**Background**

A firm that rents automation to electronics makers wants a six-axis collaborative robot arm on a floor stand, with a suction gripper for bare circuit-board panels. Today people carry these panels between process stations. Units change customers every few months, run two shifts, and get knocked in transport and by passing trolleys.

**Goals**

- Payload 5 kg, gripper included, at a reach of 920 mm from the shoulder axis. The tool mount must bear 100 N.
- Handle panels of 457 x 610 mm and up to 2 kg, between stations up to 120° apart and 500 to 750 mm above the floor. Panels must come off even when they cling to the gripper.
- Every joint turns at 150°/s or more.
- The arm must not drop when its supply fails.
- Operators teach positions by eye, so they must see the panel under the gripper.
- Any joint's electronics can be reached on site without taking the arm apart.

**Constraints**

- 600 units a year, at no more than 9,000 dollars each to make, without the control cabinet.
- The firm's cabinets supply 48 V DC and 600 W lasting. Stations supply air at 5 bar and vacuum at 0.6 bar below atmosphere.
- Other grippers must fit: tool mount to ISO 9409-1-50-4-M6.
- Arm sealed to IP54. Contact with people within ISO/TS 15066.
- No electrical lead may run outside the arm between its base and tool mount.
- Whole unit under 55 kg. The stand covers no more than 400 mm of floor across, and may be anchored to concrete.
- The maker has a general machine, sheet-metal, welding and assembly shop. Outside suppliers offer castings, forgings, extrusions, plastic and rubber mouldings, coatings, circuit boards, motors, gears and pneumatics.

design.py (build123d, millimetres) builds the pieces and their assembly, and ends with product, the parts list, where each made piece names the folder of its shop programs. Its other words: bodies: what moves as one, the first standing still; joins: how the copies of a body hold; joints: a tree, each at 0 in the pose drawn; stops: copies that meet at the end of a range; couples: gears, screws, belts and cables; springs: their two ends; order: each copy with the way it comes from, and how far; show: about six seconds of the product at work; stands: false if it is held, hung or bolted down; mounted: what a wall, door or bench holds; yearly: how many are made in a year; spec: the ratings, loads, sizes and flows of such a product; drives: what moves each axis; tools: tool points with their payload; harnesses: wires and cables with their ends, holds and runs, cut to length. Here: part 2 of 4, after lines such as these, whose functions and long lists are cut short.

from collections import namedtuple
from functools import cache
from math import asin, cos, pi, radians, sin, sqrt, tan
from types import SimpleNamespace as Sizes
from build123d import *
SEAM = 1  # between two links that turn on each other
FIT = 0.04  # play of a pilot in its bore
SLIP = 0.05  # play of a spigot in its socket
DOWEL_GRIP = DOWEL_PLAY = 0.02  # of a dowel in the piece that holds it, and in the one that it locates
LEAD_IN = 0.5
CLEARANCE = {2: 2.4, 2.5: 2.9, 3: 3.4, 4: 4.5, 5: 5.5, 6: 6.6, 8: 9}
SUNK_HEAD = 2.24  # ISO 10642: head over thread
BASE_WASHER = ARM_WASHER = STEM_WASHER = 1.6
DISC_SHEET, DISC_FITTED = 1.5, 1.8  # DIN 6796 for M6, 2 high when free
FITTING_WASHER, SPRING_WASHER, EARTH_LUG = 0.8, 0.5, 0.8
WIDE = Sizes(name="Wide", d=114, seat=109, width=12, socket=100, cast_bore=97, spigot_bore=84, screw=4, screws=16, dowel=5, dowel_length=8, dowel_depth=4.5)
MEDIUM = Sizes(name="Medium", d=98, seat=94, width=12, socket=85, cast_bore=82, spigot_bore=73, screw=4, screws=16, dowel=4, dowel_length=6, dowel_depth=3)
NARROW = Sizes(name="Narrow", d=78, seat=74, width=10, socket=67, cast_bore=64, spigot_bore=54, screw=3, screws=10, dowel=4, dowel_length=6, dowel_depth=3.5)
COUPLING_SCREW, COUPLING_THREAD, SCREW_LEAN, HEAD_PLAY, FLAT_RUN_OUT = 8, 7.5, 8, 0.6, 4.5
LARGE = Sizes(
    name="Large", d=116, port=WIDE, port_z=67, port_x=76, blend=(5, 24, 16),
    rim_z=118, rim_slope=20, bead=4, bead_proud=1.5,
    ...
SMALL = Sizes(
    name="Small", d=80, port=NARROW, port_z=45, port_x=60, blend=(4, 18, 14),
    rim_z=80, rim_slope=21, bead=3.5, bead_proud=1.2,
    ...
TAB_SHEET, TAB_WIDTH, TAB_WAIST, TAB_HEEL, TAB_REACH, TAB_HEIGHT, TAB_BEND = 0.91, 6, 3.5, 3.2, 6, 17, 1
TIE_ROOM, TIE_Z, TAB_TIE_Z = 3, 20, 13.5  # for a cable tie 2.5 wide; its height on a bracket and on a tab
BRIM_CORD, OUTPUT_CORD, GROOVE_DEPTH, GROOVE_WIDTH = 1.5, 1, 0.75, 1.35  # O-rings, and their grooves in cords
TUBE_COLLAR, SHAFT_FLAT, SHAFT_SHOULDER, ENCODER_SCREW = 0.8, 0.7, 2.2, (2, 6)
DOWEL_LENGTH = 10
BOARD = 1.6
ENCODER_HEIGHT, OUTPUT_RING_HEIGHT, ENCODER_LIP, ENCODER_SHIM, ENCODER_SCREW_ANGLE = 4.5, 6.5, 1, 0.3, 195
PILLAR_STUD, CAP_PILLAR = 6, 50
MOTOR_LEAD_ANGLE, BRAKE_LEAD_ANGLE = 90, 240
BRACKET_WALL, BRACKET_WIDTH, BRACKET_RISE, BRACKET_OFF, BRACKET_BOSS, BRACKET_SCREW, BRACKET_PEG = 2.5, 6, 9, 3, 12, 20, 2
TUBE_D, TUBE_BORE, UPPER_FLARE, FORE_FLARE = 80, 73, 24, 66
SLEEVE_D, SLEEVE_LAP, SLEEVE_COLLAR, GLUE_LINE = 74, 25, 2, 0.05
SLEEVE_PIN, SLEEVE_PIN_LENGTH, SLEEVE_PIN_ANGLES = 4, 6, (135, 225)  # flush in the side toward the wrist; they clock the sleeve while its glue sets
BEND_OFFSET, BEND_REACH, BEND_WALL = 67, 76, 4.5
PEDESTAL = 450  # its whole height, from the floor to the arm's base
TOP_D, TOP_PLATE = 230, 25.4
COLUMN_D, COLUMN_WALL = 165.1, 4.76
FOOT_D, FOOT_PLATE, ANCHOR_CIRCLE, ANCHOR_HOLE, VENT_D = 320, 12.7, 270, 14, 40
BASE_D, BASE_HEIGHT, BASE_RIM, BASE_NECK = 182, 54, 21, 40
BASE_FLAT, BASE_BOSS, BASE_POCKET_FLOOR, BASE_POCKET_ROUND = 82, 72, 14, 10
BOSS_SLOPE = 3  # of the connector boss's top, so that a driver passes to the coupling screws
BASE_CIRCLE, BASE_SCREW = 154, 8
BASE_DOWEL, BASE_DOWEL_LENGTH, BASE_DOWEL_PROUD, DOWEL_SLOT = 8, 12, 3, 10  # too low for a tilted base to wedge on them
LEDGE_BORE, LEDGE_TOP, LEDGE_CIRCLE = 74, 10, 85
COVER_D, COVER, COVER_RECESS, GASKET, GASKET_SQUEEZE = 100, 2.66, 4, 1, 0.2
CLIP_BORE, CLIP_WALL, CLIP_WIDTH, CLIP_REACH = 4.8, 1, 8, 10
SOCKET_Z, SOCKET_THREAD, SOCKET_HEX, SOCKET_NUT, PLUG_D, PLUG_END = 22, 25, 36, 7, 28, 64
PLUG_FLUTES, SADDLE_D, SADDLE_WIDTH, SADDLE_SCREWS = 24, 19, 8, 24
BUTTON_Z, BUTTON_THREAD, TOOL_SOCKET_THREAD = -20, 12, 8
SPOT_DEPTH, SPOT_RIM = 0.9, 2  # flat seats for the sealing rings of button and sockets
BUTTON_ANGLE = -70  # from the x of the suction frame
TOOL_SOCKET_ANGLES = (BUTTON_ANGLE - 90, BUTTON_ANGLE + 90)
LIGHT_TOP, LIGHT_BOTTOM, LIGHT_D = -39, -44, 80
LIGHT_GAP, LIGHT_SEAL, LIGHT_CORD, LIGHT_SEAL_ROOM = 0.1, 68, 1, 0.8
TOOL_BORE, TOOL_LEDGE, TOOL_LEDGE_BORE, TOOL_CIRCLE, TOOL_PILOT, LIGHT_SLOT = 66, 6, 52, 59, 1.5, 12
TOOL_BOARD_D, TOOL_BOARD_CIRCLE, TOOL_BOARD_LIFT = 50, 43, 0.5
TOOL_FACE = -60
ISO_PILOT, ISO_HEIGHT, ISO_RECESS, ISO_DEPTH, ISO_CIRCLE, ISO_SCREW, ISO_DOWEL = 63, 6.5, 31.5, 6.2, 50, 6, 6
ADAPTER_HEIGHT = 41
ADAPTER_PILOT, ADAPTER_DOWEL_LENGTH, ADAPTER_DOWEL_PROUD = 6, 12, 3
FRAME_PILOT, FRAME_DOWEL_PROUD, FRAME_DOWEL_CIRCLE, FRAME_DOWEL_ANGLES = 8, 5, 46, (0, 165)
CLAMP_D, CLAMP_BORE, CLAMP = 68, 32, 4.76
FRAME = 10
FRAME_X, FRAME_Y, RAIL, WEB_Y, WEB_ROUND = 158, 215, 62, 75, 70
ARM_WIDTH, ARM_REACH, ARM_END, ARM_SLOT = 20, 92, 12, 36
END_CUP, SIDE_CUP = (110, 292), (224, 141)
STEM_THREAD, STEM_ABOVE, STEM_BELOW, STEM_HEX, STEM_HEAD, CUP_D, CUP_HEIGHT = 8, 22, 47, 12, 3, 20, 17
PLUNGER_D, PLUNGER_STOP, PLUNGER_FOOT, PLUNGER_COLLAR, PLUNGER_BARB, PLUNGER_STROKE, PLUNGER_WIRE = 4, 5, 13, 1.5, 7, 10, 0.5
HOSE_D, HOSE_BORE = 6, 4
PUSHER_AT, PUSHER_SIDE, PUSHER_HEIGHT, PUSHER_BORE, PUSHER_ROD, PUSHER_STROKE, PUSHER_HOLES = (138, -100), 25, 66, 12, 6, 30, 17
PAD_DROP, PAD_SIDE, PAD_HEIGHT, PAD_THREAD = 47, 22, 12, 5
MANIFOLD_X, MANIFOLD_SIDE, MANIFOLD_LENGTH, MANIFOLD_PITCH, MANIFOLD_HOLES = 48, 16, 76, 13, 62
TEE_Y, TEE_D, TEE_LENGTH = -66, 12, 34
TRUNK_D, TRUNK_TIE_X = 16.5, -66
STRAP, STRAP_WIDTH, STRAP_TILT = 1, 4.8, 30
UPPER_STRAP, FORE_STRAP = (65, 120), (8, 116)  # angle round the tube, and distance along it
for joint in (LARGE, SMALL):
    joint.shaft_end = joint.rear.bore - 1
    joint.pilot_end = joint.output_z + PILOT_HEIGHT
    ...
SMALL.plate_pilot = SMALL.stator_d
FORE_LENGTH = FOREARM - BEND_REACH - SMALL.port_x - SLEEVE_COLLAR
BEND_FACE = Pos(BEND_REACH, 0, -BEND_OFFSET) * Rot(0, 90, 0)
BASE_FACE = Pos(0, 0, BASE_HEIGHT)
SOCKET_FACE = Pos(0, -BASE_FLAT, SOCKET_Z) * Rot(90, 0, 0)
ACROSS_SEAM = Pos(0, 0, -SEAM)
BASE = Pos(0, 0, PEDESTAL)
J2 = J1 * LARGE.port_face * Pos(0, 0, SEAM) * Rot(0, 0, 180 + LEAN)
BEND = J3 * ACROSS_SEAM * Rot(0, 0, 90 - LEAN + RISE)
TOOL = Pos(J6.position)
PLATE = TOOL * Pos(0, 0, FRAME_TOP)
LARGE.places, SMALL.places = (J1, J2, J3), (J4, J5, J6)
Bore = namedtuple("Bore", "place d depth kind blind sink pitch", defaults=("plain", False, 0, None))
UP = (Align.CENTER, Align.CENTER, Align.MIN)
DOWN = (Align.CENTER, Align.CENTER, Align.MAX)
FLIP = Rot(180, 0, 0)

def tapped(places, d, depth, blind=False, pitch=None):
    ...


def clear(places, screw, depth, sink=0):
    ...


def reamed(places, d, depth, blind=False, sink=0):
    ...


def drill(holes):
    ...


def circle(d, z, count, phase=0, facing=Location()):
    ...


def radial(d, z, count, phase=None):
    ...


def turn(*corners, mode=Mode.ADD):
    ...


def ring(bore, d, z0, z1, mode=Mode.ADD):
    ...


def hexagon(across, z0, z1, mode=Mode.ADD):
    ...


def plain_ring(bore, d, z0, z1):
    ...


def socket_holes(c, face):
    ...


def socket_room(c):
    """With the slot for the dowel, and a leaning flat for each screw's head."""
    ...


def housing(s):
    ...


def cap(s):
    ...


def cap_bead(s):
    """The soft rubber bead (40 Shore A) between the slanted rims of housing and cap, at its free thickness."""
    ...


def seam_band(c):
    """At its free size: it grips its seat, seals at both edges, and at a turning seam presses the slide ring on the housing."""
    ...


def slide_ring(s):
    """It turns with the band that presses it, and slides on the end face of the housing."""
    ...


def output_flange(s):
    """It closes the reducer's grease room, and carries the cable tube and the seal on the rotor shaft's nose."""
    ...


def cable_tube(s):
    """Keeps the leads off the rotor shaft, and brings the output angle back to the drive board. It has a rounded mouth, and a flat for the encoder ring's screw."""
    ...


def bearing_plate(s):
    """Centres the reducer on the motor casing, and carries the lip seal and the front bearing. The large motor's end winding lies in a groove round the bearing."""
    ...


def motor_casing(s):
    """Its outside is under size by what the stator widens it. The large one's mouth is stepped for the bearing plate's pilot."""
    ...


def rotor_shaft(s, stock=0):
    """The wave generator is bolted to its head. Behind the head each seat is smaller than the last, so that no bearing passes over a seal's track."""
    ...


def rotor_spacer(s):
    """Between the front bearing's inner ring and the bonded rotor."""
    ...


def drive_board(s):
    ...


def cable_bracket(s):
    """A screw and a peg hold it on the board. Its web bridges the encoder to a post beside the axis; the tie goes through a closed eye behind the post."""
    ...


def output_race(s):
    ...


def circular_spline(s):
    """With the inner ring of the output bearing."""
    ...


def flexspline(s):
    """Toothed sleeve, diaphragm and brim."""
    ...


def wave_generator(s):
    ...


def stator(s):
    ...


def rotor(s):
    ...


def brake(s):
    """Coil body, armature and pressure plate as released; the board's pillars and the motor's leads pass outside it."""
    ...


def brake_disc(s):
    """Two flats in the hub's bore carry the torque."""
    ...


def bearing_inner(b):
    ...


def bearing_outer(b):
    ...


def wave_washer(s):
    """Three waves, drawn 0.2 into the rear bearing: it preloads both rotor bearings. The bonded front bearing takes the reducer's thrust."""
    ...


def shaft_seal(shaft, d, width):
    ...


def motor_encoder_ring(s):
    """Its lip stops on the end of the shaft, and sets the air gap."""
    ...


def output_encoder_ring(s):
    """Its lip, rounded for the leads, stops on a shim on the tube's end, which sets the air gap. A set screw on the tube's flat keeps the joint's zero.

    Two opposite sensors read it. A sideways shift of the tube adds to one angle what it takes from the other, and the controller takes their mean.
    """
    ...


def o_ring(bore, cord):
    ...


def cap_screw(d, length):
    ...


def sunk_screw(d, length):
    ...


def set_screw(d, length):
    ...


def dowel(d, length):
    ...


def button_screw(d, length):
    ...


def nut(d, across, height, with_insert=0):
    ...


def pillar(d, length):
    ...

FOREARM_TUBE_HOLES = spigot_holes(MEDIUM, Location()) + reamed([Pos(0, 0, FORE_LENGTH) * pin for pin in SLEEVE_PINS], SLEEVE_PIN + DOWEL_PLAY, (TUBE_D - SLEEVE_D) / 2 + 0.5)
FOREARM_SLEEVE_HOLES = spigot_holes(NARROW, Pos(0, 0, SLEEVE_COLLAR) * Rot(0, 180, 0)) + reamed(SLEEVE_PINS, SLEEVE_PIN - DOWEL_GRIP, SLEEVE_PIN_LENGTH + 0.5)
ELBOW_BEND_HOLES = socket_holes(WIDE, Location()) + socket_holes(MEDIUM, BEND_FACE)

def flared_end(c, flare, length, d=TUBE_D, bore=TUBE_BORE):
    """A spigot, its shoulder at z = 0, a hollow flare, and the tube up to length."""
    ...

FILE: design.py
def make_forearm_tube():
    floor = FORE_LENGTH - SLEEVE_LAP - 0.5
    with BuildPart() as part:
        add(flared_end(MEDIUM, FORE_FLARE, FORE_LENGTH))
        turn((0, FORE_LENGTH), (SLEEVE_D + 2 * LEAD_IN, FORE_LENGTH), (SLEEVE_D, FORE_LENGTH - LEAD_IN), (SLEEVE_D, floor), (0, floor), mode=Mode.SUBTRACT)
        drill(FOREARM_TUBE_HOLES)
    return part.part


def make_forearm_sleeve():
    """The spigot for the J4 housing, bonded and pinned in the forearm tube"""
    c, lap, end = NARROW, SLEEVE_D - 2 * GLUE_LINE, SLEEVE_COLLAR + NARROW.width
    with BuildPart() as part:
        turn((lap - 5, -SLEEVE_LAP), (lap, -SLEEVE_LAP, LEAD_IN), (lap, 0), (TUBE_D, 0), (TUBE_D, SLEEVE_COLLAR, 1), (c.socket - SLIP, SLEEVE_COLLAR),
             (c.socket - SLIP, end, LEAD_IN), (c.spigot_bore, end, LEAD_IN), (c.spigot_bore, 0), (lap - 5, -8))
        drill(FOREARM_SLEEVE_HOLES)
    return part.part


@cache
def bend_body(hollow=False):
    """The bend between its two band seats: circles that span from a small inner to a large outer quarter ellipse."""
    x, z = BEND_REACH - MEDIUM.width, -WIDE.width
    sections = []
    for t in (pi / 2 * k / 8 for k in range(9)):
        inner, outer = (Vector(x - (x + side * WIDE.d / 2) * cos(t), 0, z - (BEND_OFFSET + z + side * MEDIUM.d / 2) * sin(t)) for side in (-1, 1))
        c = WIDE if t < pi / 4 else MEDIUM
        wall = BEND_WALL + ((c.d - c.cast_bore) / 2 - 1 - BEND_WALL) * cos(2 * t) ** 2
        across = inner - outer
        plane = Plane((inner + outer) / 2, x_dir=across, z_dir=across.cross(Vector(0, 1, 0)))
        sections.append(Wire.make_circle(across.length / 2 - wall * hollow, plane))
    return Solid.make_loft(sections)


def make_elbow_bend():
    with BuildPart() as part:
        add(bend_body())
        add(bend_body(True), mode=Mode.SUBTRACT)
        for c, face in ((WIDE, Location()), (MEDIUM, BEND_FACE)):
            with Locations(face):
                Cylinder(c.seat / 2, c.width, align=DOWN)
            add(face * socket_room(c), mode=Mode.SUBTRACT)
        drill(ELBOW_BEND_HOLES)
    return part.part


# ================================================================ pedestal and base
def base_screws(z):
    return circle(BASE_CIRCLE, z, 4, 45)


def cover_screws(z):
    return circle(LEDGE_CIRCLE, z, 4, 45, FLIP)


DOWEL_HOLE, DOWEL_IN_SLOT = circle(BASE_CIRCLE, 0, 2, 0, FLIP)
EARTH_SCREW, CLIP_SCREW = circle(LEDGE_CIRCLE, LEDGE_TOP, 2)
PEDESTAL_TOP_HOLES = tapped(base_screws(0), BASE_SCREW, TOP_PLATE) + reamed(circle(BASE_CIRCLE, 0, 2), BASE_DOWEL - DOWEL_GRIP, BASE_DOWEL_LENGTH - BASE_DOWEL_PROUD, True)
BASE_HOLES = (clear(base_screws(BASE_POCKET_FLOOR), BASE_SCREW, BASE_POCKET_FLOOR)
              + reamed([DOWEL_HOLE], BASE_DOWEL + DOWEL_PLAY, BASE_DOWEL_PROUD + 1, True, BASE_DOWEL + DOWEL_PLAY + 2 * LEAD_IN)
              + tapped(cover_screws(COVER_RECESS), 3, LEDGE_TOP - COVER_RECESS) + tapped([EARTH_SCREW, CLIP_SCREW], 4, LEDGE_TOP - COVER_RECESS)
              + [Bore(SOCKET_FACE, SOCKET_THREAD - 1.5, BASE_FLAT - WIDE.cast_bore / 2 + 2)] + tapped([SOCKET_FACE], SOCKET_THREAD, 13, pitch=1.5)
              + socket_holes(WIDE, BASE_FACE))
BASE_COVER_HOLES = clear(cover_screws(0), 3, COVER, 3 * SUNK_HEAD)


def make_pedestal_foot():
    with BuildPart() as part:
        ring(VENT_D, FOOT_D, 0, FOOT_PLATE)
        with PolarLocations(ANCHOR_CIRCLE / 2, 4, 45):
            Hole(ANCHOR_HOLE / 2)
    return part.part


def make_pedestal_column():
    return plain_ring(COLUMN_D - 2 * COLUMN_WALL, COLUMN_D, 0, PEDESTAL - TOP_PLATE - FOOT_PLATE)


def make_pedestal_top():
    with BuildPart() as part:
        turn((0, -TOP_PLATE), (TOP_D, -TOP_PLATE, 1), (TOP_D, 0, 1), (0, 0))
        drill(PEDESTAL_TOP_HOLES)
    return part.part


def base_pockets():
    """Four open corners round the neck, where the base screws sit."""
    with BuildSketch(Plane.XY.offset(BASE_POCKET_FLOOR), mode=Mode.PRIVATE) as pockets:
        with GridLocations(BASE_BOSS + BASE_D / 2, BASE_BOSS + BASE_D / 2, 2, 2):
            Rectangle(BASE_D / 2, BASE_D / 2)
        Circle(WIDE.d / 2 + 1, mode=Mode.SUBTRACT)
        fillet(pockets.vertices().sort_by_distance((0, 0, 0))[:8], BASE_POCKET_ROUND)
    return pockets.sketch


def base_form(stock=0):
    """The cone with its neck and the connector boss, with stock on the faces that are machined."""
    seat_z = BASE_HEIGHT - WIDE.width
    with BuildPart(mode=Mode.PRIVATE) as form:
        turn((0, -stock), (BASE_D + stock / 10, -stock), (BASE_D - BASE_RIM / 10, BASE_RIM, -4), (WIDE.d, BASE_NECK), (WIDE.d - 0.2, seat_z), (0, seat_z))
        with BuildSketch(Plane.XZ):
            with Locations((0, -stock)):
                Trapezoid(BASE_BOSS + 4, BASE_NECK + 1 + stock, 88, align=(Align.CENTER, Align.MIN))
        extrude(amount=BASE_FLAT + stock)
        with Locations(Pos(0, -WIDE.d / 2 - 1, BASE_NECK + 1) * Rot(BOSS_SLOPE, 0, 0)):
            Box(BASE_D, BASE_FLAT, WIDE.width, align=(Align.CENTER, Align.MAX, Align.MIN), mode=Mode.SUBTRACT)
    return form.part


def make_base():
    with BuildPart() as part:
        add(base_form())
        split(bisect_by=Plane.XZ.offset(BASE_FLAT), keep=Keep.BOTTOM)
        extrude(base_pockets(), BASE_HEIGHT, mode=Mode.SUBTRACT)
        Cylinder(WIDE.seat / 2, BASE_HEIGHT, align=UP)
        turn((0, 0), (COVER_D + 1, 0), (COVER_D + 1, COVER_RECESS), (LEDGE_BORE, COVER_RECESS), (LEDGE_BORE, LEDGE_TOP), (WIDE.cast_bore, LEDGE_TOP),
             (WIDE.cast_bore, BASE_HEIGHT), (0, BASE_HEIGHT), mode=Mode.SUBTRACT)
        add(BASE_FACE * socket_room(WIDE), mode=Mode.SUBTRACT)
        drill(BASE_HOLES)
        with BuildSketch(Plane(DOWEL_IN_SLOT)):
            SlotOverall(DOWEL_SLOT, BASE_DOWEL + DOWEL_PLAY)
        extrude(amount=-BASE_DOWEL_PROUD - 1, mode=Mode.SUBTRACT)
        chamfer(part.edges(Select.LAST).group_by(Axis.Z)[0], LEAD_IN)
    return part.part


def make_base_cover():
    with BuildPart() as part:
        Cylinder(COVER_D / 2, COVER, align=UP)
        drill(BASE_COVER_HOLES)
    return part.part


def make_cover_gasket():
    with BuildPart() as part:
        ring(LEDGE_BORE, COVER_D - 1, 0, GASKET)
        drill(clear(cover_screws(0), 3, GASKET))
    return part.part


def make_cable_clip():
    with BuildPart() as part:
        with BuildSketch(Plane.XZ):
            with Locations((-CLIP_REACH, 0)):
                Rectangle(CLIP_REACH + CLIP_WIDTH / 2, 2 * CLIP_WALL, align=Align.MIN)
            with Locations((-CLIP_REACH, CLIP_BORE / 2 + CLIP_WALL)):
                Circle(CLIP_BORE / 2 + CLIP_WALL)
                Circle(CLIP_BORE / 2, mode=Mode.SUBTRACT)
        extrude(amount=CLIP_WIDTH / 2, both=True)
        Hole(CLEARANCE[4] / 2)
    return part.part


def make_base_socket():
    with BuildPart() as part:
        hexagon(SOCKET_HEX, 0, SOCKET_NUT)
        turn((0, -10), (SOCKET_THREAD, -10), (SOCKET_THREAD, SOCKET_NUT), (23, SOCKET_NUT), (23, SOCKET_NUT + 14), (0, SOCKET_NUT + 14))
    return part.part


def make_base_plug():
    """Fluted coupling nut, shell, and a saddle with two screws that clamps the cable."""
    z, saddle_z = SOCKET_NUT + 2, PLUG_END - SADDLE_WIDTH
    screw = cap_screw(3, 8)
    with BuildPart() as part:
        turn((0, z + 12), (23, z + 12), (23, z), (PLUG_D, z, 1), (PLUG_D, z + 18, 1), (PLUG_D - 4, z + 18), (PLUG_D - 4, z + 21), (PLUG_D - 2, z + 21),
             (PLUG_D - 2, saddle_z - 4, 2), (SADDLE_D - 2, saddle_z - 4), (SADDLE_D - 2, saddle_z), (SADDLE_D, saddle_z), (SADDLE_D, PLUG_END, -1), (0, PLUG_END))
        with Locations(circle(PLUG_D + 1, z + 3, PLUG_FLUTES)):
            Cylinder(1, 12, align=UP, mode=Mode.SUBTRACT)
        with BuildSketch(Plane.YZ):
            with Locations((0, saddle_z + SADDLE_WIDTH / 2)):
                SlotCenterToCenter(SADDLE_SCREWS, SADDLE_WIDTH - 1)
        extrude(amount=3, both=True)
        with Locations([Pos(-3, side * SADDLE_SCREWS / 2, saddle_z + SADDLE_WIDTH / 2) * Rot(0, -90, 0) for side in (-1, 1)]):
            add(screw)
    return part.part


# ================================================================ tool end
def tool_screws(z):
    return circle(TOOL_CIRCLE, z, 6, 30)


def tool_board_screws(z):
    return circle(TOOL_BOARD_CIRCLE, z, 2, 90)


BUTTON, *TOOL_SOCKETS = [radial(NARROW.d - 2 * SPOT_DEPTH, BUTTON_Z, 1, angle)[0] for angle in (BUTTON_ANGLE, *TOOL_SOCKET_ANGLES)]
PANEL_HOLES = tapped([BUTTON], BUTTON_THREAD, 6, pitch=1) + tapped(TOOL_SOCKETS, TOOL_SOCKET_THREAD, 6, pitch=1)
SPOT_FACES = [Bore(hole.place * Pos(0, 0, SPOT_DEPTH), hole.d + 2 * SPOT_RIM, SPOT_DEPTH) for hole in PANEL_HOLES]
TOOL_BODY_HOLES = socket_holes(NARROW, ACROSS_SEAM) + clear(tool_screws(LIGHT_TOP + TOOL_LEDGE), 3, TOOL_LEDGE - TOOL_PILOT) + PANEL_HOLES
TOOL_FLANGE_HOLES = (tapped(circle(ISO_CIRCLE, TOOL_FACE, 4, 45, FLIP), ISO_SCREW, 9.5, True)
                     + reamed(circle(ISO_CIRCLE, TOOL_FACE, 1, 0, FLIP), ISO_DOWEL, ISO_DEPTH, True)
                     + tapped(tool_screws(LIGHT_TOP + TOOL_PILOT), 3, 6.5, True) + tapped(tool_board_screws(LIGHT_BOTTOM), 2.5, 5, True))


def make_tool_body():
    c, ledge = NARROW, LIGHT_TOP + TOOL_LEDGE
    with BuildPart() as part:
        turn((TOOL_BORE, -SEAM), (c.seat, -SEAM), (c.seat, -SEAM - c.width), (c.d, -SEAM - c.width), (c.d, LIGHT_TOP), (TOOL_BORE, LIGHT_TOP, 0.3),
             (TOOL_BORE, LIGHT_TOP + TOOL_PILOT), (TOOL_LEDGE_BORE, LIGHT_TOP + TOOL_PILOT), (TOOL_LEDGE_BORE, ledge), (TOOL_BORE, ledge))
        add(ACROSS_SEAM * socket_room(c), mode=Mode.SUBTRACT)
        drill(TOOL_BODY_HOLES + SPOT_FACES)
    return part.part


def make_light_ring():
    """It floats between two O-rings, and carries none of the flange's load."""
    bore, recess = TOOL_BORE + 0.2, LIGHT_SEAL + 2 * LIGHT_CORD
    low, high = LIGHT_BOTTOM + LIGHT_GAP, LIGHT_TOP - LIGHT_GAP
    low_seat, high_seat = LIGHT_BOTTOM + LIGHT_SEAL_ROOM, LIGHT_TOP - LIGHT_SEAL_ROOM
    with BuildPart() as part:
        turn((bore, low_seat, 0.3), (recess, low_seat), (recess, low), (LIGHT_D, low, 1), (LIGHT_D, high, 1), (recess, high), (recess, high_seat), (bore, high_seat, 0.3))
    return part.part


def make_tool_flange():
    """Light from the tool board passes between the six posts that carry the flange."""
    step, post_top, well = TOOL_FACE + ISO_HEIGHT, LIGHT_TOP + TOOL_PILOT, TOOL_BOARD_CIRCLE - 6
    with BuildPart() as part:
        turn((0, TOOL_FACE + ISO_DEPTH), (ISO_RECESS, TOOL_FACE + ISO_DEPTH), (ISO_RECESS, TOOL_FACE, 1), (ISO_PILOT - 0.02, TOOL_FACE, 1), (ISO_PILOT - 0.02, step),
             (NARROW.d - 1, step, 4), (NARROW.d - 1, LIGHT_BOTTOM), (TOOL_BORE - FIT, LIGHT_BOTTOM), (TOOL_BORE - FIT, post_top, LEAD_IN), (TOOL_LEDGE_BORE, post_top),
             (TOOL_LEDGE_BORE, LIGHT_BOTTOM), (well, LIGHT_BOTTOM), (well, LIGHT_BOTTOM - 3), (0, LIGHT_BOTTOM - 3))
        with Locations(circle(TOOL_CIRCLE, LIGHT_BOTTOM + 0.5, 6)):
            Box(LIGHT_SLOT, LIGHT_SLOT, post_top - LIGHT_BOTTOM, align=UP, mode=Mode.SUBTRACT)
        drill(TOOL_FLANGE_HOLES)
    return part.part


def make_tool_board():
    with BuildPart() as part:
        Cylinder(TOOL_BOARD_D / 2, BOARD, align=UP)
        drill([Bore(place, 2.7, BOARD) for place in tool_board_screws(BOARD)])
    return part.part


def make_teach_button():
    with BuildPart() as part:
        turn((0, -11), (BUTTON_THREAD, -11), (BUTTON_THREAD, 0), (15, 0), (15, 2, 0.8), (10, 2), (10, 1.5), (9, 1.5), (9, 3.5, -1), (0, 3.5))
    return part.part


def make_tool_socket():
    with BuildPart() as part:
        turn((0, -9), (TOOL_SOCKET_THREAD, -9), (TOOL_SOCKET_THREAD, 0), (11, 0), (11, 2), (9, 2), (9, 3), (11, 3), (11, 9, 0.8), (0, 9))
    return part.part


# ================================================================ suction frame
# Each arm's origin is its stem, and its +x points back to the frame. The rear half repeats the front
ARMS = [Rot(0, 0, half) * place for half in (0, 180) for place in (
    Pos(END_CUP[0], -END_CUP[1]) * Rot(0, 0, 90), *(Pos(SIDE_CUP[0], k * SIDE_CUP[1]) * Rot(0, 0, 180) for k in (-1, 0, 1)), Pos(*END_CUP) * Rot(0, 0, -90))]
PUSHERS = [Rot(0, 0, half) * Pos(*PUSHER_AT) for half in (0, 180)]
PUSHER_SCREWS = [Pos(k * PUSHER_HOLES / 2, k * PUSHER_HOLES / 2) for k in (-1, 1)]
MANIFOLDS = [Rot(0, 0, half) * Pos(MANIFOLD_X, 0) for half in (0, 180)]
MANIFOLD_SCREWS = [Pos(-MANIFOLD_SIDE / 2 - 5, k * MANIFOLD_HOLES / 2) for k in (-1, 1)]
TEE = Pos(0, TEE_Y)
TEE_SCREW = Pos(0, TEE_D)
TRUNK_TIE_HOLE = Pos(TRUNK_TIE_X, TEE_Y + HOSE_D)
EAR = 3
FRAME_DOWELS = [circle(FRAME_DOWEL_CIRCLE, 0, 1, angle)[0] for angle in FRAME_DOWEL_ANGLES]
ADAPTER_HOLES = (clear(circle(ISO_CIRCLE, 0, 4, 45), ISO_SCREW, ADAPTER_HEIGHT)
                 + reamed(circle(ISO_CIRCLE, 0, 1), ISO_DOWEL - 0.03, ADAPTER_DOWEL_LENGTH - ADAPTER_DOWEL_PROUD, True)
                 + reamed([Pos(0, 0, -ADAPTER_HEIGHT) * pin * FLIP for pin in FRAME_DOWELS], ISO_DOWEL - 0.03, ADAPTER_DOWEL_LENGTH - FRAME_DOWEL_PROUD, True))
FITTING_SCREWS = [a * b for a in MANIFOLDS for b in MANIFOLD_SCREWS] + [TEE * TEE_SCREW]
FRAME_PLATE_HOLES = (clear(circle(ISO_CIRCLE, FRAME, 4, 45) + [arm * Pos(ARM_REACH, 0, FRAME) for arm in ARMS], 6, FRAME)
                     + clear([place * Pos(0, 0, FRAME) for place in [a * b for a in PUSHERS for b in PUSHER_SCREWS] + FITTING_SCREWS + [TRUNK_TIE_HOLE]], 4, FRAME)
                     + reamed([Pos(0, 0, FRAME) * pin for pin in FRAME_DOWELS], ISO_DOWEL + DOWEL_PLAY, FRAME))
SPRING_SEATS = (PLUNGER_FOOT - STEM_BELOW, -STEM_WASHER - STEM_HEAD)
PUSHER_BODY_HOLES = tapped([place * FLIP for place in PUSHER_SCREWS], 4, 8)


def make_adapter():
    low = -ADAPTER_HEIGHT - FRAME_PILOT
    with BuildPart() as part:
        turn((0, low), (ISO_RECESS - 0.3, low, 1), (ISO_RECESS - 0.3, -ADAPTER_HEIGHT), (ISO_PILOT - 3, -ADAPTER_HEIGHT),
             (ISO_PILOT, -12), (ISO_PILOT, 0, LEAD_IN), (ISO_RECESS - FIT, 0), (ISO_RECESS - FIT, ADAPTER_PILOT, 1), (0, ADAPTER_PILOT))
        drill(ADAPTER_HOLES)
    return part.part


def make_clamp_ring():
    """Spreads the pull of the four frame screws over the acrylic"""
    with BuildPart() as part:
        ring(CLAMP_BORE, CLAMP_D, 0, CLAMP)
        drill(clear(circle(ISO_CIRCLE, CLAMP, 4, 45), ISO_SCREW, CLAMP))
    return part.part


def make_frame_plate():
    with BuildPart() as part:
        with BuildSketch() as outline:
            RectangleRounded(2 * FRAME_X, 2 * FRAME_Y, 8)
            with Locations((0, WEB_Y + FRAME_Y), (0, -WEB_Y - FRAME_Y)):
                RectangleRounded(2 * (FRAME_X - RAIL), 2 * FRAME_Y, WEB_ROUND, mode=Mode.SUBTRACT)
            Circle(ISO_RECESS / 2, mode=Mode.SUBTRACT)
            with Locations(PUSHERS):
                Circle(PUSHER_ROD / 2 + 1.5, mode=Mode.SUBTRACT)
        extrude(outline.sketch, FRAME)
        drill(FRAME_PLATE_HOLES)
    return part.part


def make_cup_arm():
    with BuildPart() as part:
        with BuildSketch():
            with Locations(((ARM_REACH + ARM_SLOT / 2) / 2, 0)):
                RectangleRounded(ARM_REACH + ARM_SLOT / 2 + 2 * ARM_END, ARM_WIDTH, 2)
            Circle(STEM_THREAD / 2 + 0.2, mode=Mode.SUBTRACT)
            with Locations((ARM_REACH, 0)):
                SlotCenterToCenter(ARM_SLOT, 7.2, mode=Mode.SUBTRACT)
        extrude(amount=FRAME)
    return part.part


def make_suction_stem():
    """The threaded guide of a sprung cup holder; z = 0 is the arm's underside."""
    with BuildPart() as part:
        turn((0, STEM_ABOVE), (STEM_THREAD, STEM_ABOVE, LEAD_IN), (STEM_THREAD, -STEM_WASHER), (0, -STEM_WASHER))
        hexagon(STEM_HEX, SPRING_SEATS[1], -STEM_WASHER)
        Hole(PLUNGER_D / 2)
    return part.part


def make_suction_plunger():
    """It has a barb for the hose above and one for the cup below. Its stop collar passes through the stem's nut."""
    rod, collar, root = PLUNGER_D - 0.06, STEM_THREAD - 1.5, STEM_ABOVE + PLUNGER_COLLAR
    foot, stop = SPRING_SEATS[0], SPRING_SEATS[1] - PLUNGER_STROKE
    with BuildPart() as part:
        turn((0, root + PLUNGER_BARB), (HOSE_BORE - 0.4, root + PLUNGER_BARB), (HOSE_BORE + 0.8, root + 3), (HOSE_BORE, root + 3), (HOSE_BORE, root), (collar, root),
             (collar, STEM_ABOVE), (rod, STEM_ABOVE), (rod, stop), (PLUNGER_STOP, stop), (PLUNGER_STOP, foot), (7, foot), (11, 8 - STEM_BELOW), (11, -STEM_BELOW),
             (6, -STEM_BELOW), (6, -STEM_BELOW - 7.3), (7.4, -STEM_BELOW - 7.6), (5, -STEM_BELOW - 9), (0, -STEM_BELOW - 9))
        hexagon(STEM_HEX, -STEM_BELOW, 6 - STEM_BELOW)
        Hole(1.25)
    return part.part


def make_plunger_spring():
    return plain_ring(PLUNGER_STOP + 0.3, PLUNGER_STOP + 0.3 + 2 * PLUNGER_WIRE, 0, SPRING_SEATS[1] - SPRING_SEATS[0])


def make_suction_cup():
    h = CUP_HEIGHT
    with BuildPart() as part:
        turn((5.7, 0), (14, 0, -1), (14, -7), (CUP_D - 1, -10), (13, -13), (CUP_D, 0.5 - h), (CUP_D, -h), (CUP_D - 2, -h), (10, -13), (CUP_D - 5, -10), (5.7, -7))
    return part.part


def make_pusher_body():
    with BuildPart() as part:
        with BuildSketch():
            RectangleRounded(PUSHER_SIDE, PUSHER_SIDE, 2)
            with Locations((0, PUSHER_SIDE / 2), (0, -PUSHER_SIDE / 2)):
                Rectangle(4, 5, mode=Mode.SUBTRACT)
        extrude(amount=PUSHER_HEIGHT)
        floor = PUSHER_HEIGHT - 20 - PUSHER_STROKE
        turn((0, 0), (PUSHER_ROD + 0.06, 0), (PUSHER_ROD + 0.06, floor), (PUSHER_BORE, floor), (PUSHER_BORE, PUSHER_HEIGHT - 12), (3, PUSHER_HEIGHT - 12),
             (3, PUSHER_HEIGHT - 6), (0, PUSHER_HEIGHT - 6), mode=Mode.SUBTRACT)
        with Locations(Pos(-PUSHER_SIDE / 2, 0, PUSHER_HEIGHT - 8) * Rot(0, -90, 0)):
            Cylinder(5, 10, align=UP)
            Cylinder(1, PUSHER_SIDE, mode=Mode.SUBTRACT)
        drill(PUSHER_BODY_HOLES)
    return part.part


def make_pusher_rod():
    top = PUSHER_HEIGHT - 12
    with BuildPart() as part:
        turn((0, top), (PUSHER_BORE - 0.06, top), (PUSHER_BORE - 0.06, top - 8), (PUSHER_ROD, top - 8), (PUSHER_ROD, 4 - PAD_DROP), (PAD_THREAD, 4 - PAD_DROP),
             (PAD_THREAD, -PAD_DROP - 2 * PAD_THREAD), (0, -PAD_DROP - 2 * PAD_THREAD))
    return part.part


PUSHER_PAD_HOLES = tapped([Pos(0, 0, PAD_HEIGHT)], PAD_THREAD, PAD_HEIGHT)


def make_pusher_pad():
    with BuildPart() as part:
        with BuildSketch():
            RectangleRounded(PAD_SIDE, PAD_SIDE, 2)
        extrude(amount=PAD_HEIGHT)
        drill(PUSHER_PAD_HOLES)
    return part.part


MANIFOLD_INLETS = [Pos(place.position.X, end * MANIFOLD_LENGTH / 2, MANIFOLD_SIDE / 2) * Rot(-90 * end, 0, 0) for place in MANIFOLDS for end in (-1, 1)]
MANIFOLD_OUTLETS = [Pos(0, k * MANIFOLD_PITCH, MANIFOLD_SIDE / 2) * Rot(0, 65, 0) * Pos(0, 0, MANIFOLD_SIDE) for k in range(-2, 3)]


def make_manifold():
    with BuildPart() as part:
        Box(MANIFOLD_SIDE, MANIFOLD_LENGTH, MANIFOLD_SIDE, align=UP)
        fillet(part.edges().filter_by(Axis.Y).group_by(Axis.Z)[-1], 6)
        with Locations(MANIFOLD_SCREWS):
            Box(11, 9, EAR, align=UP)
            Hole(CLEARANCE[4] / 2, EAR)
        with Locations(MANIFOLD_OUTLETS):
            Cylinder(5, MANIFOLD_SIDE - 3, align=DOWN)
            Cylinder(HOSE_BORE / 2, MANIFOLD_SIDE, align=DOWN, mode=Mode.SUBTRACT)
        with Locations((0, 0, MANIFOLD_SIDE / 2)):
            Cylinder(HOSE_BORE / 2 + 0.5, MANIFOLD_LENGTH, rotation=(90, 0, 0), mode=Mode.SUBTRACT)
    return part.part


def make_air_tee():
    with BuildPart() as part:
        with Locations(TEE_SCREW * Pos(0, -4)):
            Box(10, 18, EAR, align=UP)
        with Locations((0, 0, TEE_D / 2 + 1)):
            Cylinder(TEE_D / 2, TEE_LENGTH, rotation=(0, 90, 0))
            Cylinder(TEE_D / 2 - 1, TEE_LENGTH / 2, align=UP)
            Cylinder(HOSE_BORE / 2, TEE_LENGTH, rotation=(0, 90, 0), mode=Mode.SUBTRACT)
            Cylinder(HOSE_BORE / 2 - 0.3, TEE_LENGTH / 2, align=UP, mode=Mode.SUBTRACT)
        with Locations(TEE_SCREW):
            Hole(CLEARANCE[4] / 2)
    return part.part


STRAP_EYE = Pos((TUBE_D + TRUNK_D) / 2 + 1.5 * STRAP, 0) * Rot(-STRAP_TILT, 0, 0)


def make_hose_strap():
    """A double-loop cable tie: one loop round the arm's tube, one round the hoses."""
    eye = plain_ring(TRUNK_D, TRUNK_D + 2 * STRAP, -STRAP_WIDTH / 2, STRAP_WIDTH / 2)
    with BuildPart() as part:
        ring(TUBE_D - FIT, TUBE_D + 2 * STRAP, -STRAP_WIDTH / 2, STRAP_WIDTH / 2)
        add(STRAP_EYE * eye)
        with PolarLocations(TUBE_D / 2 + 3, 1, 60):
            Box(5, 7, STRAP_WIDTH + 3)
    return part.part


# ================================================================ the pieces that come in sizes
def make_large_housing():
    return housing(LARGE)


def make_large_cap():
    return cap(LARGE)


def make_large_cap_bead():
    return cap_bead(LARGE)


def make_large_slide_ring():
    return slide_ring(LARGE)


def make_large_output_flange():
    return output_flange(LARGE)


def make_large_cable_tube():
    return cable_tube(LARGE)


def make_large_bearing_plate():
    return bearing_plate(LARGE)


def make_large_motor_casing():
    return motor_casing(LARGE)

def make_large_rotor_shaft():
    return rotor_shaft(LARGE)


def make_large_rotor_spacer():
    return rotor_spacer(LARGE)


def make_large_drive_board():
    return drive_board(LARGE)


def make_large_cable_bracket():
    return cable_bracket(LARGE)


def make_large_output_race():
    return output_race(LARGE)


def make_large_circular_spline():
    return circular_spline(LARGE)


def make_large_flexspline():
    return flexspline(LARGE)


def make_large_wave_generator():
    return wave_generator(LARGE)


def make_large_stator():
    return stator(LARGE)


def make_large_rotor():
    return rotor(LARGE)


def make_large_brake():
    return brake(LARGE)


def make_large_brake_disc():
    return brake_disc(LARGE)


def make_large_front_bearing_inner():
    return bearing_inner(LARGE.front)


def make_large_front_bearing_outer():
    return bearing_outer(LARGE.front)


def make_large_bearing_inner():
    return bearing_inner(LARGE.rear)


def make_large_bearing_outer():
    return bearing_outer(LARGE.rear)


def make_large_wave_washer():
    return wave_washer(LARGE)


def make_large_output_encoder_ring():
    return output_encoder_ring(LARGE)


def make_large_encoder_shim():
    return plain_ring(LARGE.tube_bore, LARGE.tube, 0, ENCODER_SHIM)


def make_large_motor_encoder_ring():
    return motor_encoder_ring(LARGE)


def make_large_lip_seal():
    return shaft_seal(*LARGE.seal)


def make_large_nose_seal():
    return shaft_seal(*LARGE.nose_seal)


def make_large_o_ring():
    return o_ring(LARGE.brim_seal, BRIM_CORD)


def make_large_output_seal():
    return o_ring(LARGE.output_pilot, OUTPUT_CORD)


def make_large_wave_screw():
    return cap_screw(LARGE.wave_screw, LARGE.wave_length)


def make_large_reducer_screw():
    return cap_screw(LARGE.ring_screw, LARGE.ring_length)


def make_large_output_screw():
    return cap_screw(LARGE.output_screw, LARGE.output_length)


def make_large_output_dowel():
    return dowel(LARGE.dowel, DOWEL_LENGTH)


def make_large_brake_screw():
    return cap_screw(LARGE.rear_screw, LARGE.brake_length)


def make_large_board_pillar():
    return pillar(LARGE.rear_screw, LARGE.pillar)


def make_large_board_screw():
    return cap_screw(LARGE.rear_screw, 8)


def make_large_bracket_screw():
    return cap_screw(LARGE.rear_screw, BRACKET_SCREW)


def make_small_housing():
    return housing(SMALL)


def make_small_cap():
    return cap(SMALL)


def make_small_cap_bead():
    return cap_bead(SMALL)


def make_small_slide_ring():
    return slide_ring(SMALL)


def make_small_output_flange():
    return output_flange(SMALL)


def make_small_cable_tube():
    return cable_tube(SMALL)


def make_small_bearing_plate():
    return bearing_plate(SMALL)


def make_small_motor_casing():
    return motor_casing(SMALL)


def make_small_rotor_shaft():
    return rotor_shaft(SMALL)


def make_small_rotor_spacer():
    return rotor_spacer(SMALL)


def make_small_drive_board():
    return drive_board(SMALL)


def make_small_cable_bracket():
    return cable_bracket(SMALL)


def make_small_output_race():
    return output_race(SMALL)


def make_small_circular_spline():
    return circular_spline(SMALL)


def make_small_flexspline():
    return flexspline(SMALL)


def make_small_wave_generator():
    return wave_generator(SMALL)


def make_small_stator():
    return stator(SMALL)


def make_small_rotor():
    return rotor(SMALL)


def make_small_brake():
    return brake(SMALL)


def make_small_brake_disc():
    return brake_disc(SMALL)


def make_small_front_bearing_inner():
    return bearing_inner(SMALL.front)


def make_small_front_bearing_outer():
    return bearing_outer(SMALL.front)


def make_small_bearing_inner():
    return bearing_inner(SMALL.rear)


def make_small_bearing_outer():
    return bearing_outer(SMALL.rear)


def make_small_wave_washer():
    return wave_washer(SMALL)


def make_small_output_encoder_ring():
    return output_encoder_ring(SMALL)


def make_small_encoder_shim():
    return plain_ring(SMALL.tube_bore, SMALL.tube, 0, ENCODER_SHIM)


def make_small_motor_encoder_ring():
    return motor_encoder_ring(SMALL)


def make_small_lip_seal():
    return shaft_seal(*SMALL.seal)


def make_small_nose_seal():
    return shaft_seal(*SMALL.nose_seal)


def make_small_o_ring():
    return o_ring(SMALL.brim_seal, BRIM_CORD)


def make_small_output_seal():
    return o_ring(SMALL.output_pilot, OUTPUT_CORD)


def make_small_wave_screw():
    return cap_screw(SMALL.wave_screw, SMALL.wave_length)


def make_small_reducer_screw():
    return cap_screw(SMALL.ring_screw, SMALL.ring_length)


def make_small_output_screw():
    return cap_screw(SMALL.output_screw, SMALL.output_length)


def make_small_output_dowel():
    return dowel(SMALL.dowel, DOWEL_LENGTH)


def make_small_brake_screw():
    return cap_screw(SMALL.rear_screw, SMALL.brake_length)


def make_small_board_pillar():
    return pillar(SMALL.rear_screw, SMALL.pillar)


def make_small_board_screw():
    return cap_screw(SMALL.rear_screw, 8)


def make_small_bracket_screw():
    return cap_screw(SMALL.rear_screw, BRACKET_SCREW)


def make_wide_band():
    return seam_band(WIDE)


def make_medium_band():
    return seam_band(MEDIUM)


def make_narrow_band():
    return seam_band(NARROW)


def make_wide_coupling_screw():
    return button_screw(WIDE.screw, COUPLING_SCREW)


def make_medium_coupling_screw():
    return button_screw(MEDIUM.screw, COUPLING_SCREW)


def make_narrow_coupling_screw():
    return button_screw(NARROW.screw, COUPLING_SCREW)


def make_wide_coupling_dowel():
    return dowel(WIDE.dowel, WIDE.dowel_length)


def make_medium_coupling_dowel():
    return dowel(MEDIUM.dowel, MEDIUM.dowel_length)


def make_narrow_coupling_dowel():
    return dowel(NARROW.dowel, NARROW.dowel_length)


def make_sleeve_pin():
    return dowel(SLEEVE_PIN, SLEEVE_PIN_LENGTH)


def make_cap_pillar():
    return pillar(3, CAP_PILLAR)


def make_cap_screw():
    return cap_screw(3, 8)


def make_sink_screw():
    return cap_screw(3, 8)


def make_base_screw():
    return cap_screw(BASE_SCREW, 30)


def make_base_washer():
    return plain_ring(8.4, 16, 0, BASE_WASHER)


def make_base_dowel():
    return dowel(BASE_DOWEL, BASE_DOWEL_LENGTH)


def make_cover_screw():
    return sunk_screw(3, 8)


def make_earth_screw():
    return cap_screw(4, 6)


def make_tool_screw():
    return cap_screw(3, 10)


def make_tool_board_screw():
    return cap_screw(2.5, 6)


def make_tool_board_washer():
    return plain_ring(2.7, 6, 0, TOOL_BOARD_LIFT)


def make_adapter_dowel():
    return dowel(ISO_DOWEL, ADAPTER_DOWEL_LENGTH)


def make_frame_screw():
    return cap_screw(ISO_SCREW, 65)


def make_frame_washer():
    """A conical spring washer, as fitted: it keeps the screw tight while the plastics settle."""
    with BuildPart() as part:
        turn((14, 0), (14, DISC_SHEET), (8, DISC_FITTED), (6.4, DISC_FITTED), (6.4, DISC_FITTED - DISC_SHEET), (12.4, 0))
    return part.part


def make_arm_screw():
    return cap_screw(6, 30)


def make_arm_washer():
    return plain_ring(6.4, 18, 0, ARM_WASHER)


def make_arm_nut():
    return nut(6, 10, 5.2, 7)


def make_stem_washer():
    return plain_ring(8.4, 16, 0, STEM_WASHER)


def make_stem_nut():
    return nut(STEM_THREAD, 13, 6.8, 9.2)


def make_pusher_screw():
    return cap_screw(4, 16)


def make_fitting_screw():
    return cap_screw(4, 20)


def make_fitting_nut():
    return nut(4, 7, 3.2, 5)


def make_clip_screw():
    return cap_screw(4, 6)


def make_earth_washer():
    return plain_ring(4.3, 9, 0, SPRING_WASHER)


def make_fitting_washer():
    return plain_ring(4.3, 9, 0, FITTING_WASHER)


def make_pad_nut():
    return nut(PAD_THREAD, 8, 2.5)


def make_light_seal():
    return o_ring(LIGHT_SEAL, LIGHT_CORD)


def make_encoder_set_screw():
    return set_screw(*ENCODER_SCREW)


# ================================================================ places
UPPER = J2 * LARGE.port_face
FORE = BEND * BEND_FACE
SLEEVE = FORE * Pos(0, 0, FORE_LENGTH)
WIDE_SOCKETS = [BASE * BASE_FACE, *(j * LARGE.port_face for j in LARGE.places), BEND]
NARROW_SOCKETS = [*(j * SMALL.port_face for j in SMALL.places), TOOL * ACROSS_SEAM]
# An output flange stands turned as the socket that it sits in.
LARGE.outputs = [WIDE_SOCKETS[k] * Pos(0, 0, SEAM) for k in (0, 1, 4)]
SMALL.outputs = [socket * Pos(0, 0, SEAM) for socket in NARROW_SOCKETS[1:]]
UNDER_PLATE = PLATE * Pos(0, 0, -FRAME)
UNDER_CLAMP = UNDER_PLATE * Pos(0, 0, -CLAMP)
UNDER_ARMS = PLATE * Pos(0, 0, -2 * FRAME)
UNDER_PUSHERS = [UNDER_PLATE * a * b * FLIP for a in PUSHERS for b in PUSHER_SCREWS]
UNDER_FITTINGS = [UNDER_PLATE * place * FLIP for place in FITTING_SCREWS]
COVER_PLACE = BASE * Pos(0, 0, COVER_RECESS - GASKET + GASKET_SQUEEZE - COVER)
TOOL_BOARD = TOOL * Pos(0, 0, LIGHT_BOTTOM + TOOL_BOARD_LIFT)
TOOL_TAB = TOOL * tool_screws(LIGHT_TOP + TOOL_LEDGE)[1] * Rot(0, 0, 180)
STRAPS = [tube * Rot(0, 0, angle) * Pos(0, 0, z) for tube, (angle, z) in ((UPPER, UPPER_STRAP), (FORE, FORE_STRAP))]
AXES = [(s, k) for s in (LARGE, SMALL) for k in range(3)]
AXIS_NAMES = ["base", "shoulder", "elbow", "wrist 1", "wrist 2", "wrist 3"]


def each(piece, frames, places=(Location(),)):
    return [frame * place * piece for frame in frames for place in places]


def along(*zs):
    return [Pos(0, 0, z) for z in zs]


def point(frame, x=0, y=0, z=0):
    return [round(v, 4) for v in (frame * Pos(x, y, z)).position]


def way(frame, x=0, y=0, z=1):
    return [round(v, 7) for v in (frame * Pos(x, y, z)).position - frame.position]


def copies(piece, count, batch=0):
    return [f"{piece}-{batch * count + n + 1}" for n in range(count)]


# ================================================================ wiring
# The control cabinet holds the mains supply, the braking resistor, the fuses, one bus terminator, and the stop button with its safety relay.
# These lines come from it through the M23 plug, and run from board to board with the twisted CAN pair:
#   +48V, GND   bridges and logic: 12.5 A lasting (600 W, which feeds any one large joint at its rating), 30 A for 2 s; 15 A slow fuse.
#               The controller shares this among the joints. At the elbow a 5 A slow fuse in a holder guards the thinner wires to wrists and tool.
#   +48V_BRAKE  the six brake coils and nothing else: 0.75 A; 1 A fuse.
#   +48V_GATE   the gate drivers and nothing else: 0.06 A; 1 A fuse.
# The stop is of category 1 (IEC 60204-1). The motors brake the arm on its path; after 0.5 s the relay opens the last two lines, each by its own timed
# contacts, whatever the controllers do. A 38 V clamp (D4, D7) then lets each brake in within 35 ms, while a reservoir (C29) keeps its bridge holding for
# 0.1 s, so the arm doesn't drop even if both lines fail at once. A turning motor can feed neither line.
# The logic stays on, so the joints go on counting their turns; board and cabinet both store the count.
# Each drive board: 5 V 0.3 A (U5) for the encoder sensors U8 (motor), U9 and U12 (output), which need no cable; 3.3 V 0.1 A (U6) for the controller; 12 V 10 mA (Q8)
# for the gate drivers; motor on J5 from the bridge Q1 to Q6; brake on J6 from Q7. The controller reads back the 12 V and the brake's switch. It lowers
# the current from 80 C at the bridge's thermistor (R29) and, in the large joints, from 110 C at the winding's (J8).
# Tool board: 24 V (U5) for the light ring, and 0.3 A for each tool socket (J4, J5) through an electronic fuse (U2, U3); teach button on J3.
# The pushers and cups get their air from valves in the cell.
# Wire, amps and wires a pole, from the base out; at its rating a large joint takes 11.5 A, a small 1.2. A full turn twists the wires on a large joint's axis
# by 2500 degrees a metre at most, where fine-stranded AWG22 in PTFE bears 2990; on a small one's by 3230, where AWG24 bears 3440.
POWER = [("AWG22", 12.5, 3)] * 3 + [("AWG22", 4.1, 1), ("AWG24", 2.9, 1), ("AWG24", 1.7, 1), ("AWG24", 0.5, 1)]
BRAKE_AMPS, GATE_AMPS = 0.125, 0.01
BUS_PINS = ["CANH", "CANL"]
M23_PINS = {"+48V": 1, "PE": 2, "GND": 3, "CANH": 5, "CANL": 6, "+48V_BRAKE": 7, "+48V_GATE": 8}  # M23 insert 3 + PE + 4: 1 to 4 are its power contacts, 5 to 8 are A to D
COLOURS = {"+48V": "red", "PE": "green-yellow", "GND": "black", "CANH": "yellow", "CANL": "green", "+48V_BRAKE": "orange", "+48V_GATE": "violet"}
BUS_BESIDE = 2.6  # the twisted pair lies outside the braid, in the same ties
Side = namedtuple("Side", "end hold tail plus", defaults=("+48V",))


def power_pins(wires, plus="+48V"):
    """The two rows of a latching power plug; each wire has a contact of its own."""
    return ["GND"] * wires + ["+48V_BRAKE"] + [plus] * wires + ["+48V_GATE"]


def line_amps(stretch):
    amps, beyond = POWER[stretch][1], len(AXES) - stretch
    return {"+48V": amps, "GND": amps, "PE": 0, "CANH": 0.05, "CANL": 0.05, "+48V_BRAKE": beyond * BRAKE_AMPS, "+48V_GATE": beyond * GATE_AMPS}


def board_of(index):
    s, k = AXES[index]
    return f"{s.name} drive board-{k + 1}"


def round_point(frame, radius, angle, z):
    return point(frame * Rot(0, 0, angle), radius, 0, z)


def board_side(index, through, after=None):
    """Plug, tie and tail of the power leads and of the bus at a drive board, for those that go through its "axis" or its "port"."""
    s, k = AXES[index]
    frame, on_axis, after = s.places[k], through == "axis", after or board_of(index)
    refs = ("J7" if AXIS_NAMES[index] == "elbow" else "J1", "J2") if on_axis else ("J3", "J4")
    if on_axis:
        holder, tie = f"{s.name} cable bracket-{k + 1}", s.bracket * Pos(s.bundle / 2 - BRACKET_OFF, 0, TIE_Z)
    else:
        holder, tie = f"Tie tab-{index + 1}", Pos(s.port_lead_r + TAB_SHEET, 0, s.brake_top + TAB_TIE_Z)
    sides, toward_bus = [], 1 if on_axis and AXIS_NAMES[index] == "wrist 1" else -1  # so that the two don't cross in the cable tube
    for n, ref in enumerate(refs):
        radius, angle = s.sockets[ref]
        arch = (tie.position + Vector(radius, 0).rotate(Axis.Z, angle)) / 2
        sides.append(Side({"board": board_of(index), "ref": ref, "keyed": "by the length of its lead", "after": after},
                          {"tie": holder, "at": point(frame * tie, y=toward_bus * (n * BUS_BESIDE - 1)), "along": way(frame), "after": after},
                          [s.tails[ref], point(frame, arch.X, arch.Y, s.board_top + s.arch)], "+48V_WRIST" if ref == "J7" else "+48V"))
    return sides


def link_harness(name, stretch, after, lower, upper, length, lead):
    """From the lower side "a" to the upper side "b": power and stop lines loose in a braid, so that they can twist and don't chafe, and beside it the twisted CAN pair."""
    (size, _, count), amps = POWER[stretch], line_amps(stretch)
    ends, holds, runs, wires = {}, {}, {}, []
    for kind, nets, cover, a, b in zip(("power", "bus"), (power_pins(count), BUS_PINS), ("braid", "twisted"), lower, upper):
        first, last = f"a {kind}" if stretch else "socket", f"b {kind}"
        plus, beside = a.plus if a.plus == b.plus else f"{a.plus}>{b.plus}", Pos(Vector(b.hold["at"]) - Vector(upper[0].hold["at"]))
        runs[kind] = {"via": [f"{first} hold", length, *(point(beside, *p) for p in lead), f"{last} hold"], "cover": cover}
        for end, side in ((first, a), (last, b)):
            ends[end], holds[f"{end} hold"] = side.end, side.hold
            runs[end] = {"via": [f"{end} hold", *side.tail, end]} | ({"cover": cover} if kind == "bus" else {})
        wires += [[plus if net == "+48V" else net, f"{first}.{pin if stretch else M23_PINS[net]}", f"{last}.{pin}",
                   f"{size if net in ('+48V', 'GND') else 'AWG26'} PTFE flex {COLOURS[net]}", round(amps[net] / nets.count(net), 2)]
                  for pin, net in enumerate(nets, 1) if amps[net]]
    return {"name": f"{name} harness", "after": after, "ends": ends, "holds": holds, "runs": list(runs.values()), "wires": wires}


def down_the_axis(index):
    s, k = AXES[index]
    return [point(s.places[k], z=z) for z in (s.board_z, s.port_z, s.flange_z - 3)]


def out_of_the_port(index):
    s, k = AXES[index]
    return [point(s.places[k], s.lead_gap, 0, s.rear_z), point(s.places[k], s.lead_gap + 6, 0, s.port_z + 5), point(s.places[k], s.port_x - 8, 0, s.port_z)]


def socket_lead(y):
    """Where leads leave the back of the base socket."""
    back = BASE * SOCKET_FACE * Pos(0, y, -10)
    return {"on": "Base socket-1", "by": "lead", "at": point(back), "out": way(back, z=-1), "row": [1, 0, 0], "pitch": 3}


def base_side():
    clip = {"by": "Cable clip-1", "at": point(BASE * CLIP_SCREW, -CLIP_REACH, 0, CLIP_BORE / 2 + CLIP_WALL), "along": [0, 1, 0]}
    return [Side(socket_lead(2), clip, [88, point(BASE, -8, -40, SOCKET_Z)])] * 2


def tool_side():
    tie = TOOL_TAB * Pos(TAB_REACH + TAB_SHEET + 1.3, 0, TAB_TIE_Z)
    return [Side({"board": "Tool board-1", "ref": ref}, {"tie": "Tie tab-7", "at": point(tie, y=y), "along": way(tie, 0, 1, 1)}, [length])
            for ref, length, y in (("J1", 36, -BUS_BESIDE / 2), ("J2", 44, BUS_BESIDE / 2))]


def joint_leads(index):
    """The leads that come with the stator and the brake."""
    (s, k), name = AXES[index], AXIS_NAMES[index]
    frame, leads = s.places[k], []
    phases = [(net, f"{s.motor_wire} {colour}", s.motor_amps) for net, colour in zip("UVW", ("blue", "white", "brown"))]
    coil = [("+48V_BRAKE", "AWG26 silicone orange", BRAKE_AMPS), ("BRAKE", "AWG26 silicone grey", BRAKE_AMPS)]
    sensor = [(net, "AWG28 PTFE white", 0.01) for net in ("T_MOTOR", "GND")]
    winding = frame * circle(2 * (s.lead_r - 1), s.stator_z + s.stack + s.winding, 1, MOTOR_LEAD_ANGLE)[0]
    coil_body = frame * radial(s.brake_d, s.rear_z + 5, 1, BRAKE_LEAD_ANGLE)[0]
    kinds = [("stator", "stator", "J5", winding, s.motor_notch, s.arch, phases), ("brake", "brake", "J6", coil_body, BRAKE_LEAD_ANGLE, 14, coil)]
    kinds += [("thermistor", "stator", "J8", winding * Pos(-2, 0), s.motor_notch, 12, sensor)] * (s is LARGE)
    for kind, part, ref, outlet, notch, arch, cores in kinds:
        radius, socket_angle = s.sockets[ref]
        lead = [round_point(frame, s.lead_r + 2, MOTOR_LEAD_ANGLE, s.rear_z + 2)] * (part == "stator")
        lead += [round_point(frame, s.board_d / 2 - 2, notch, s.board_z), round_point(frame, radius + 2, (notch + socket_angle) / 2, s.board_top + arch)]
        leads.append({
            "name": f"{name} {kind} lead", "after": board_of(index),
            "ends": {"unit": {"on": f"{s.name} {part}-{k + 1}", "by": "lead", "at": point(outlet), "out": way(outlet), "row": way(outlet, 0, 1, 0)},
                     "plug": {"board": board_of(index), "ref": ref, "fitted_in_place": kind == "stator"}},
            "runs": [["unit", s.tails[ref], *lead, "plug"]],
            "wires": [[net, f"unit.{pin}", f"plug.{pin}", wire, amps] for pin, (net, wire, amps) in enumerate(cores, 1)]})
    return leads


def tool_lead(copy, place, depth, ref, length, cores):
    back = TOOL * place * Pos(0, 0, -depth)
    return {"name": f"{copy} lead", "after": copy,
            "ends": {"unit": {"on": copy, "by": "lead", "at": point(back), "out": way(back, z=-1), "row": way(back, 0, 1, 0)},
                     "plug": {"board": "Tool board-1", "ref": ref, "keyed": "by the length of its lead"}},
            "runs": [["unit", length, "plug"]],
            "wires": [[net, f"unit.{pin}", f"plug.{pin}", f"AWG28 {colour}", 0.3] for pin, (net, colour) in enumerate(cores, 1)]}


def fitting(copy, mouth):
    return {"on": copy, "by": "fitting", "at": point(mouth), "out": way(mouth)}


def hose(name, start, length, lead, end):
    return {"name": name, "ends": {"a": start, "b": end}, "runs": [["a", length, *lead, "b"]],
            "cables": [{"kind": f"white PU hose {HOSE_D}x{HOSE_BORE}", "d": HOSE_D, "from": "a", "to": "b"}]}


def cup_hose(n):
    side, k = divmod(n, len(MANIFOLD_OUTLETS))
    outlet, stem = PLATE * MANIFOLDS[side] * MANIFOLD_OUTLETS[k], UNDER_ARMS * ARMS[n] * Pos(0, 0, STEM_ABOVE + PLUNGER_COLLAR)
    back = (outlet.position - stem.position).normalized()
    lead = [point(outlet, z=25), *(point(Pos(stem.position + back * run), z=rise) for run, rise in ((85, 42), (35, 56), (4, 30)))]
    return hose(f"Cup hose {n + 1}", fitting(f"Manifold-{side + 1}", outlet), (220, 268, 350)[abs(k - 2)], lead, fitting(f"Suction plunger-{n + 1}", stem))
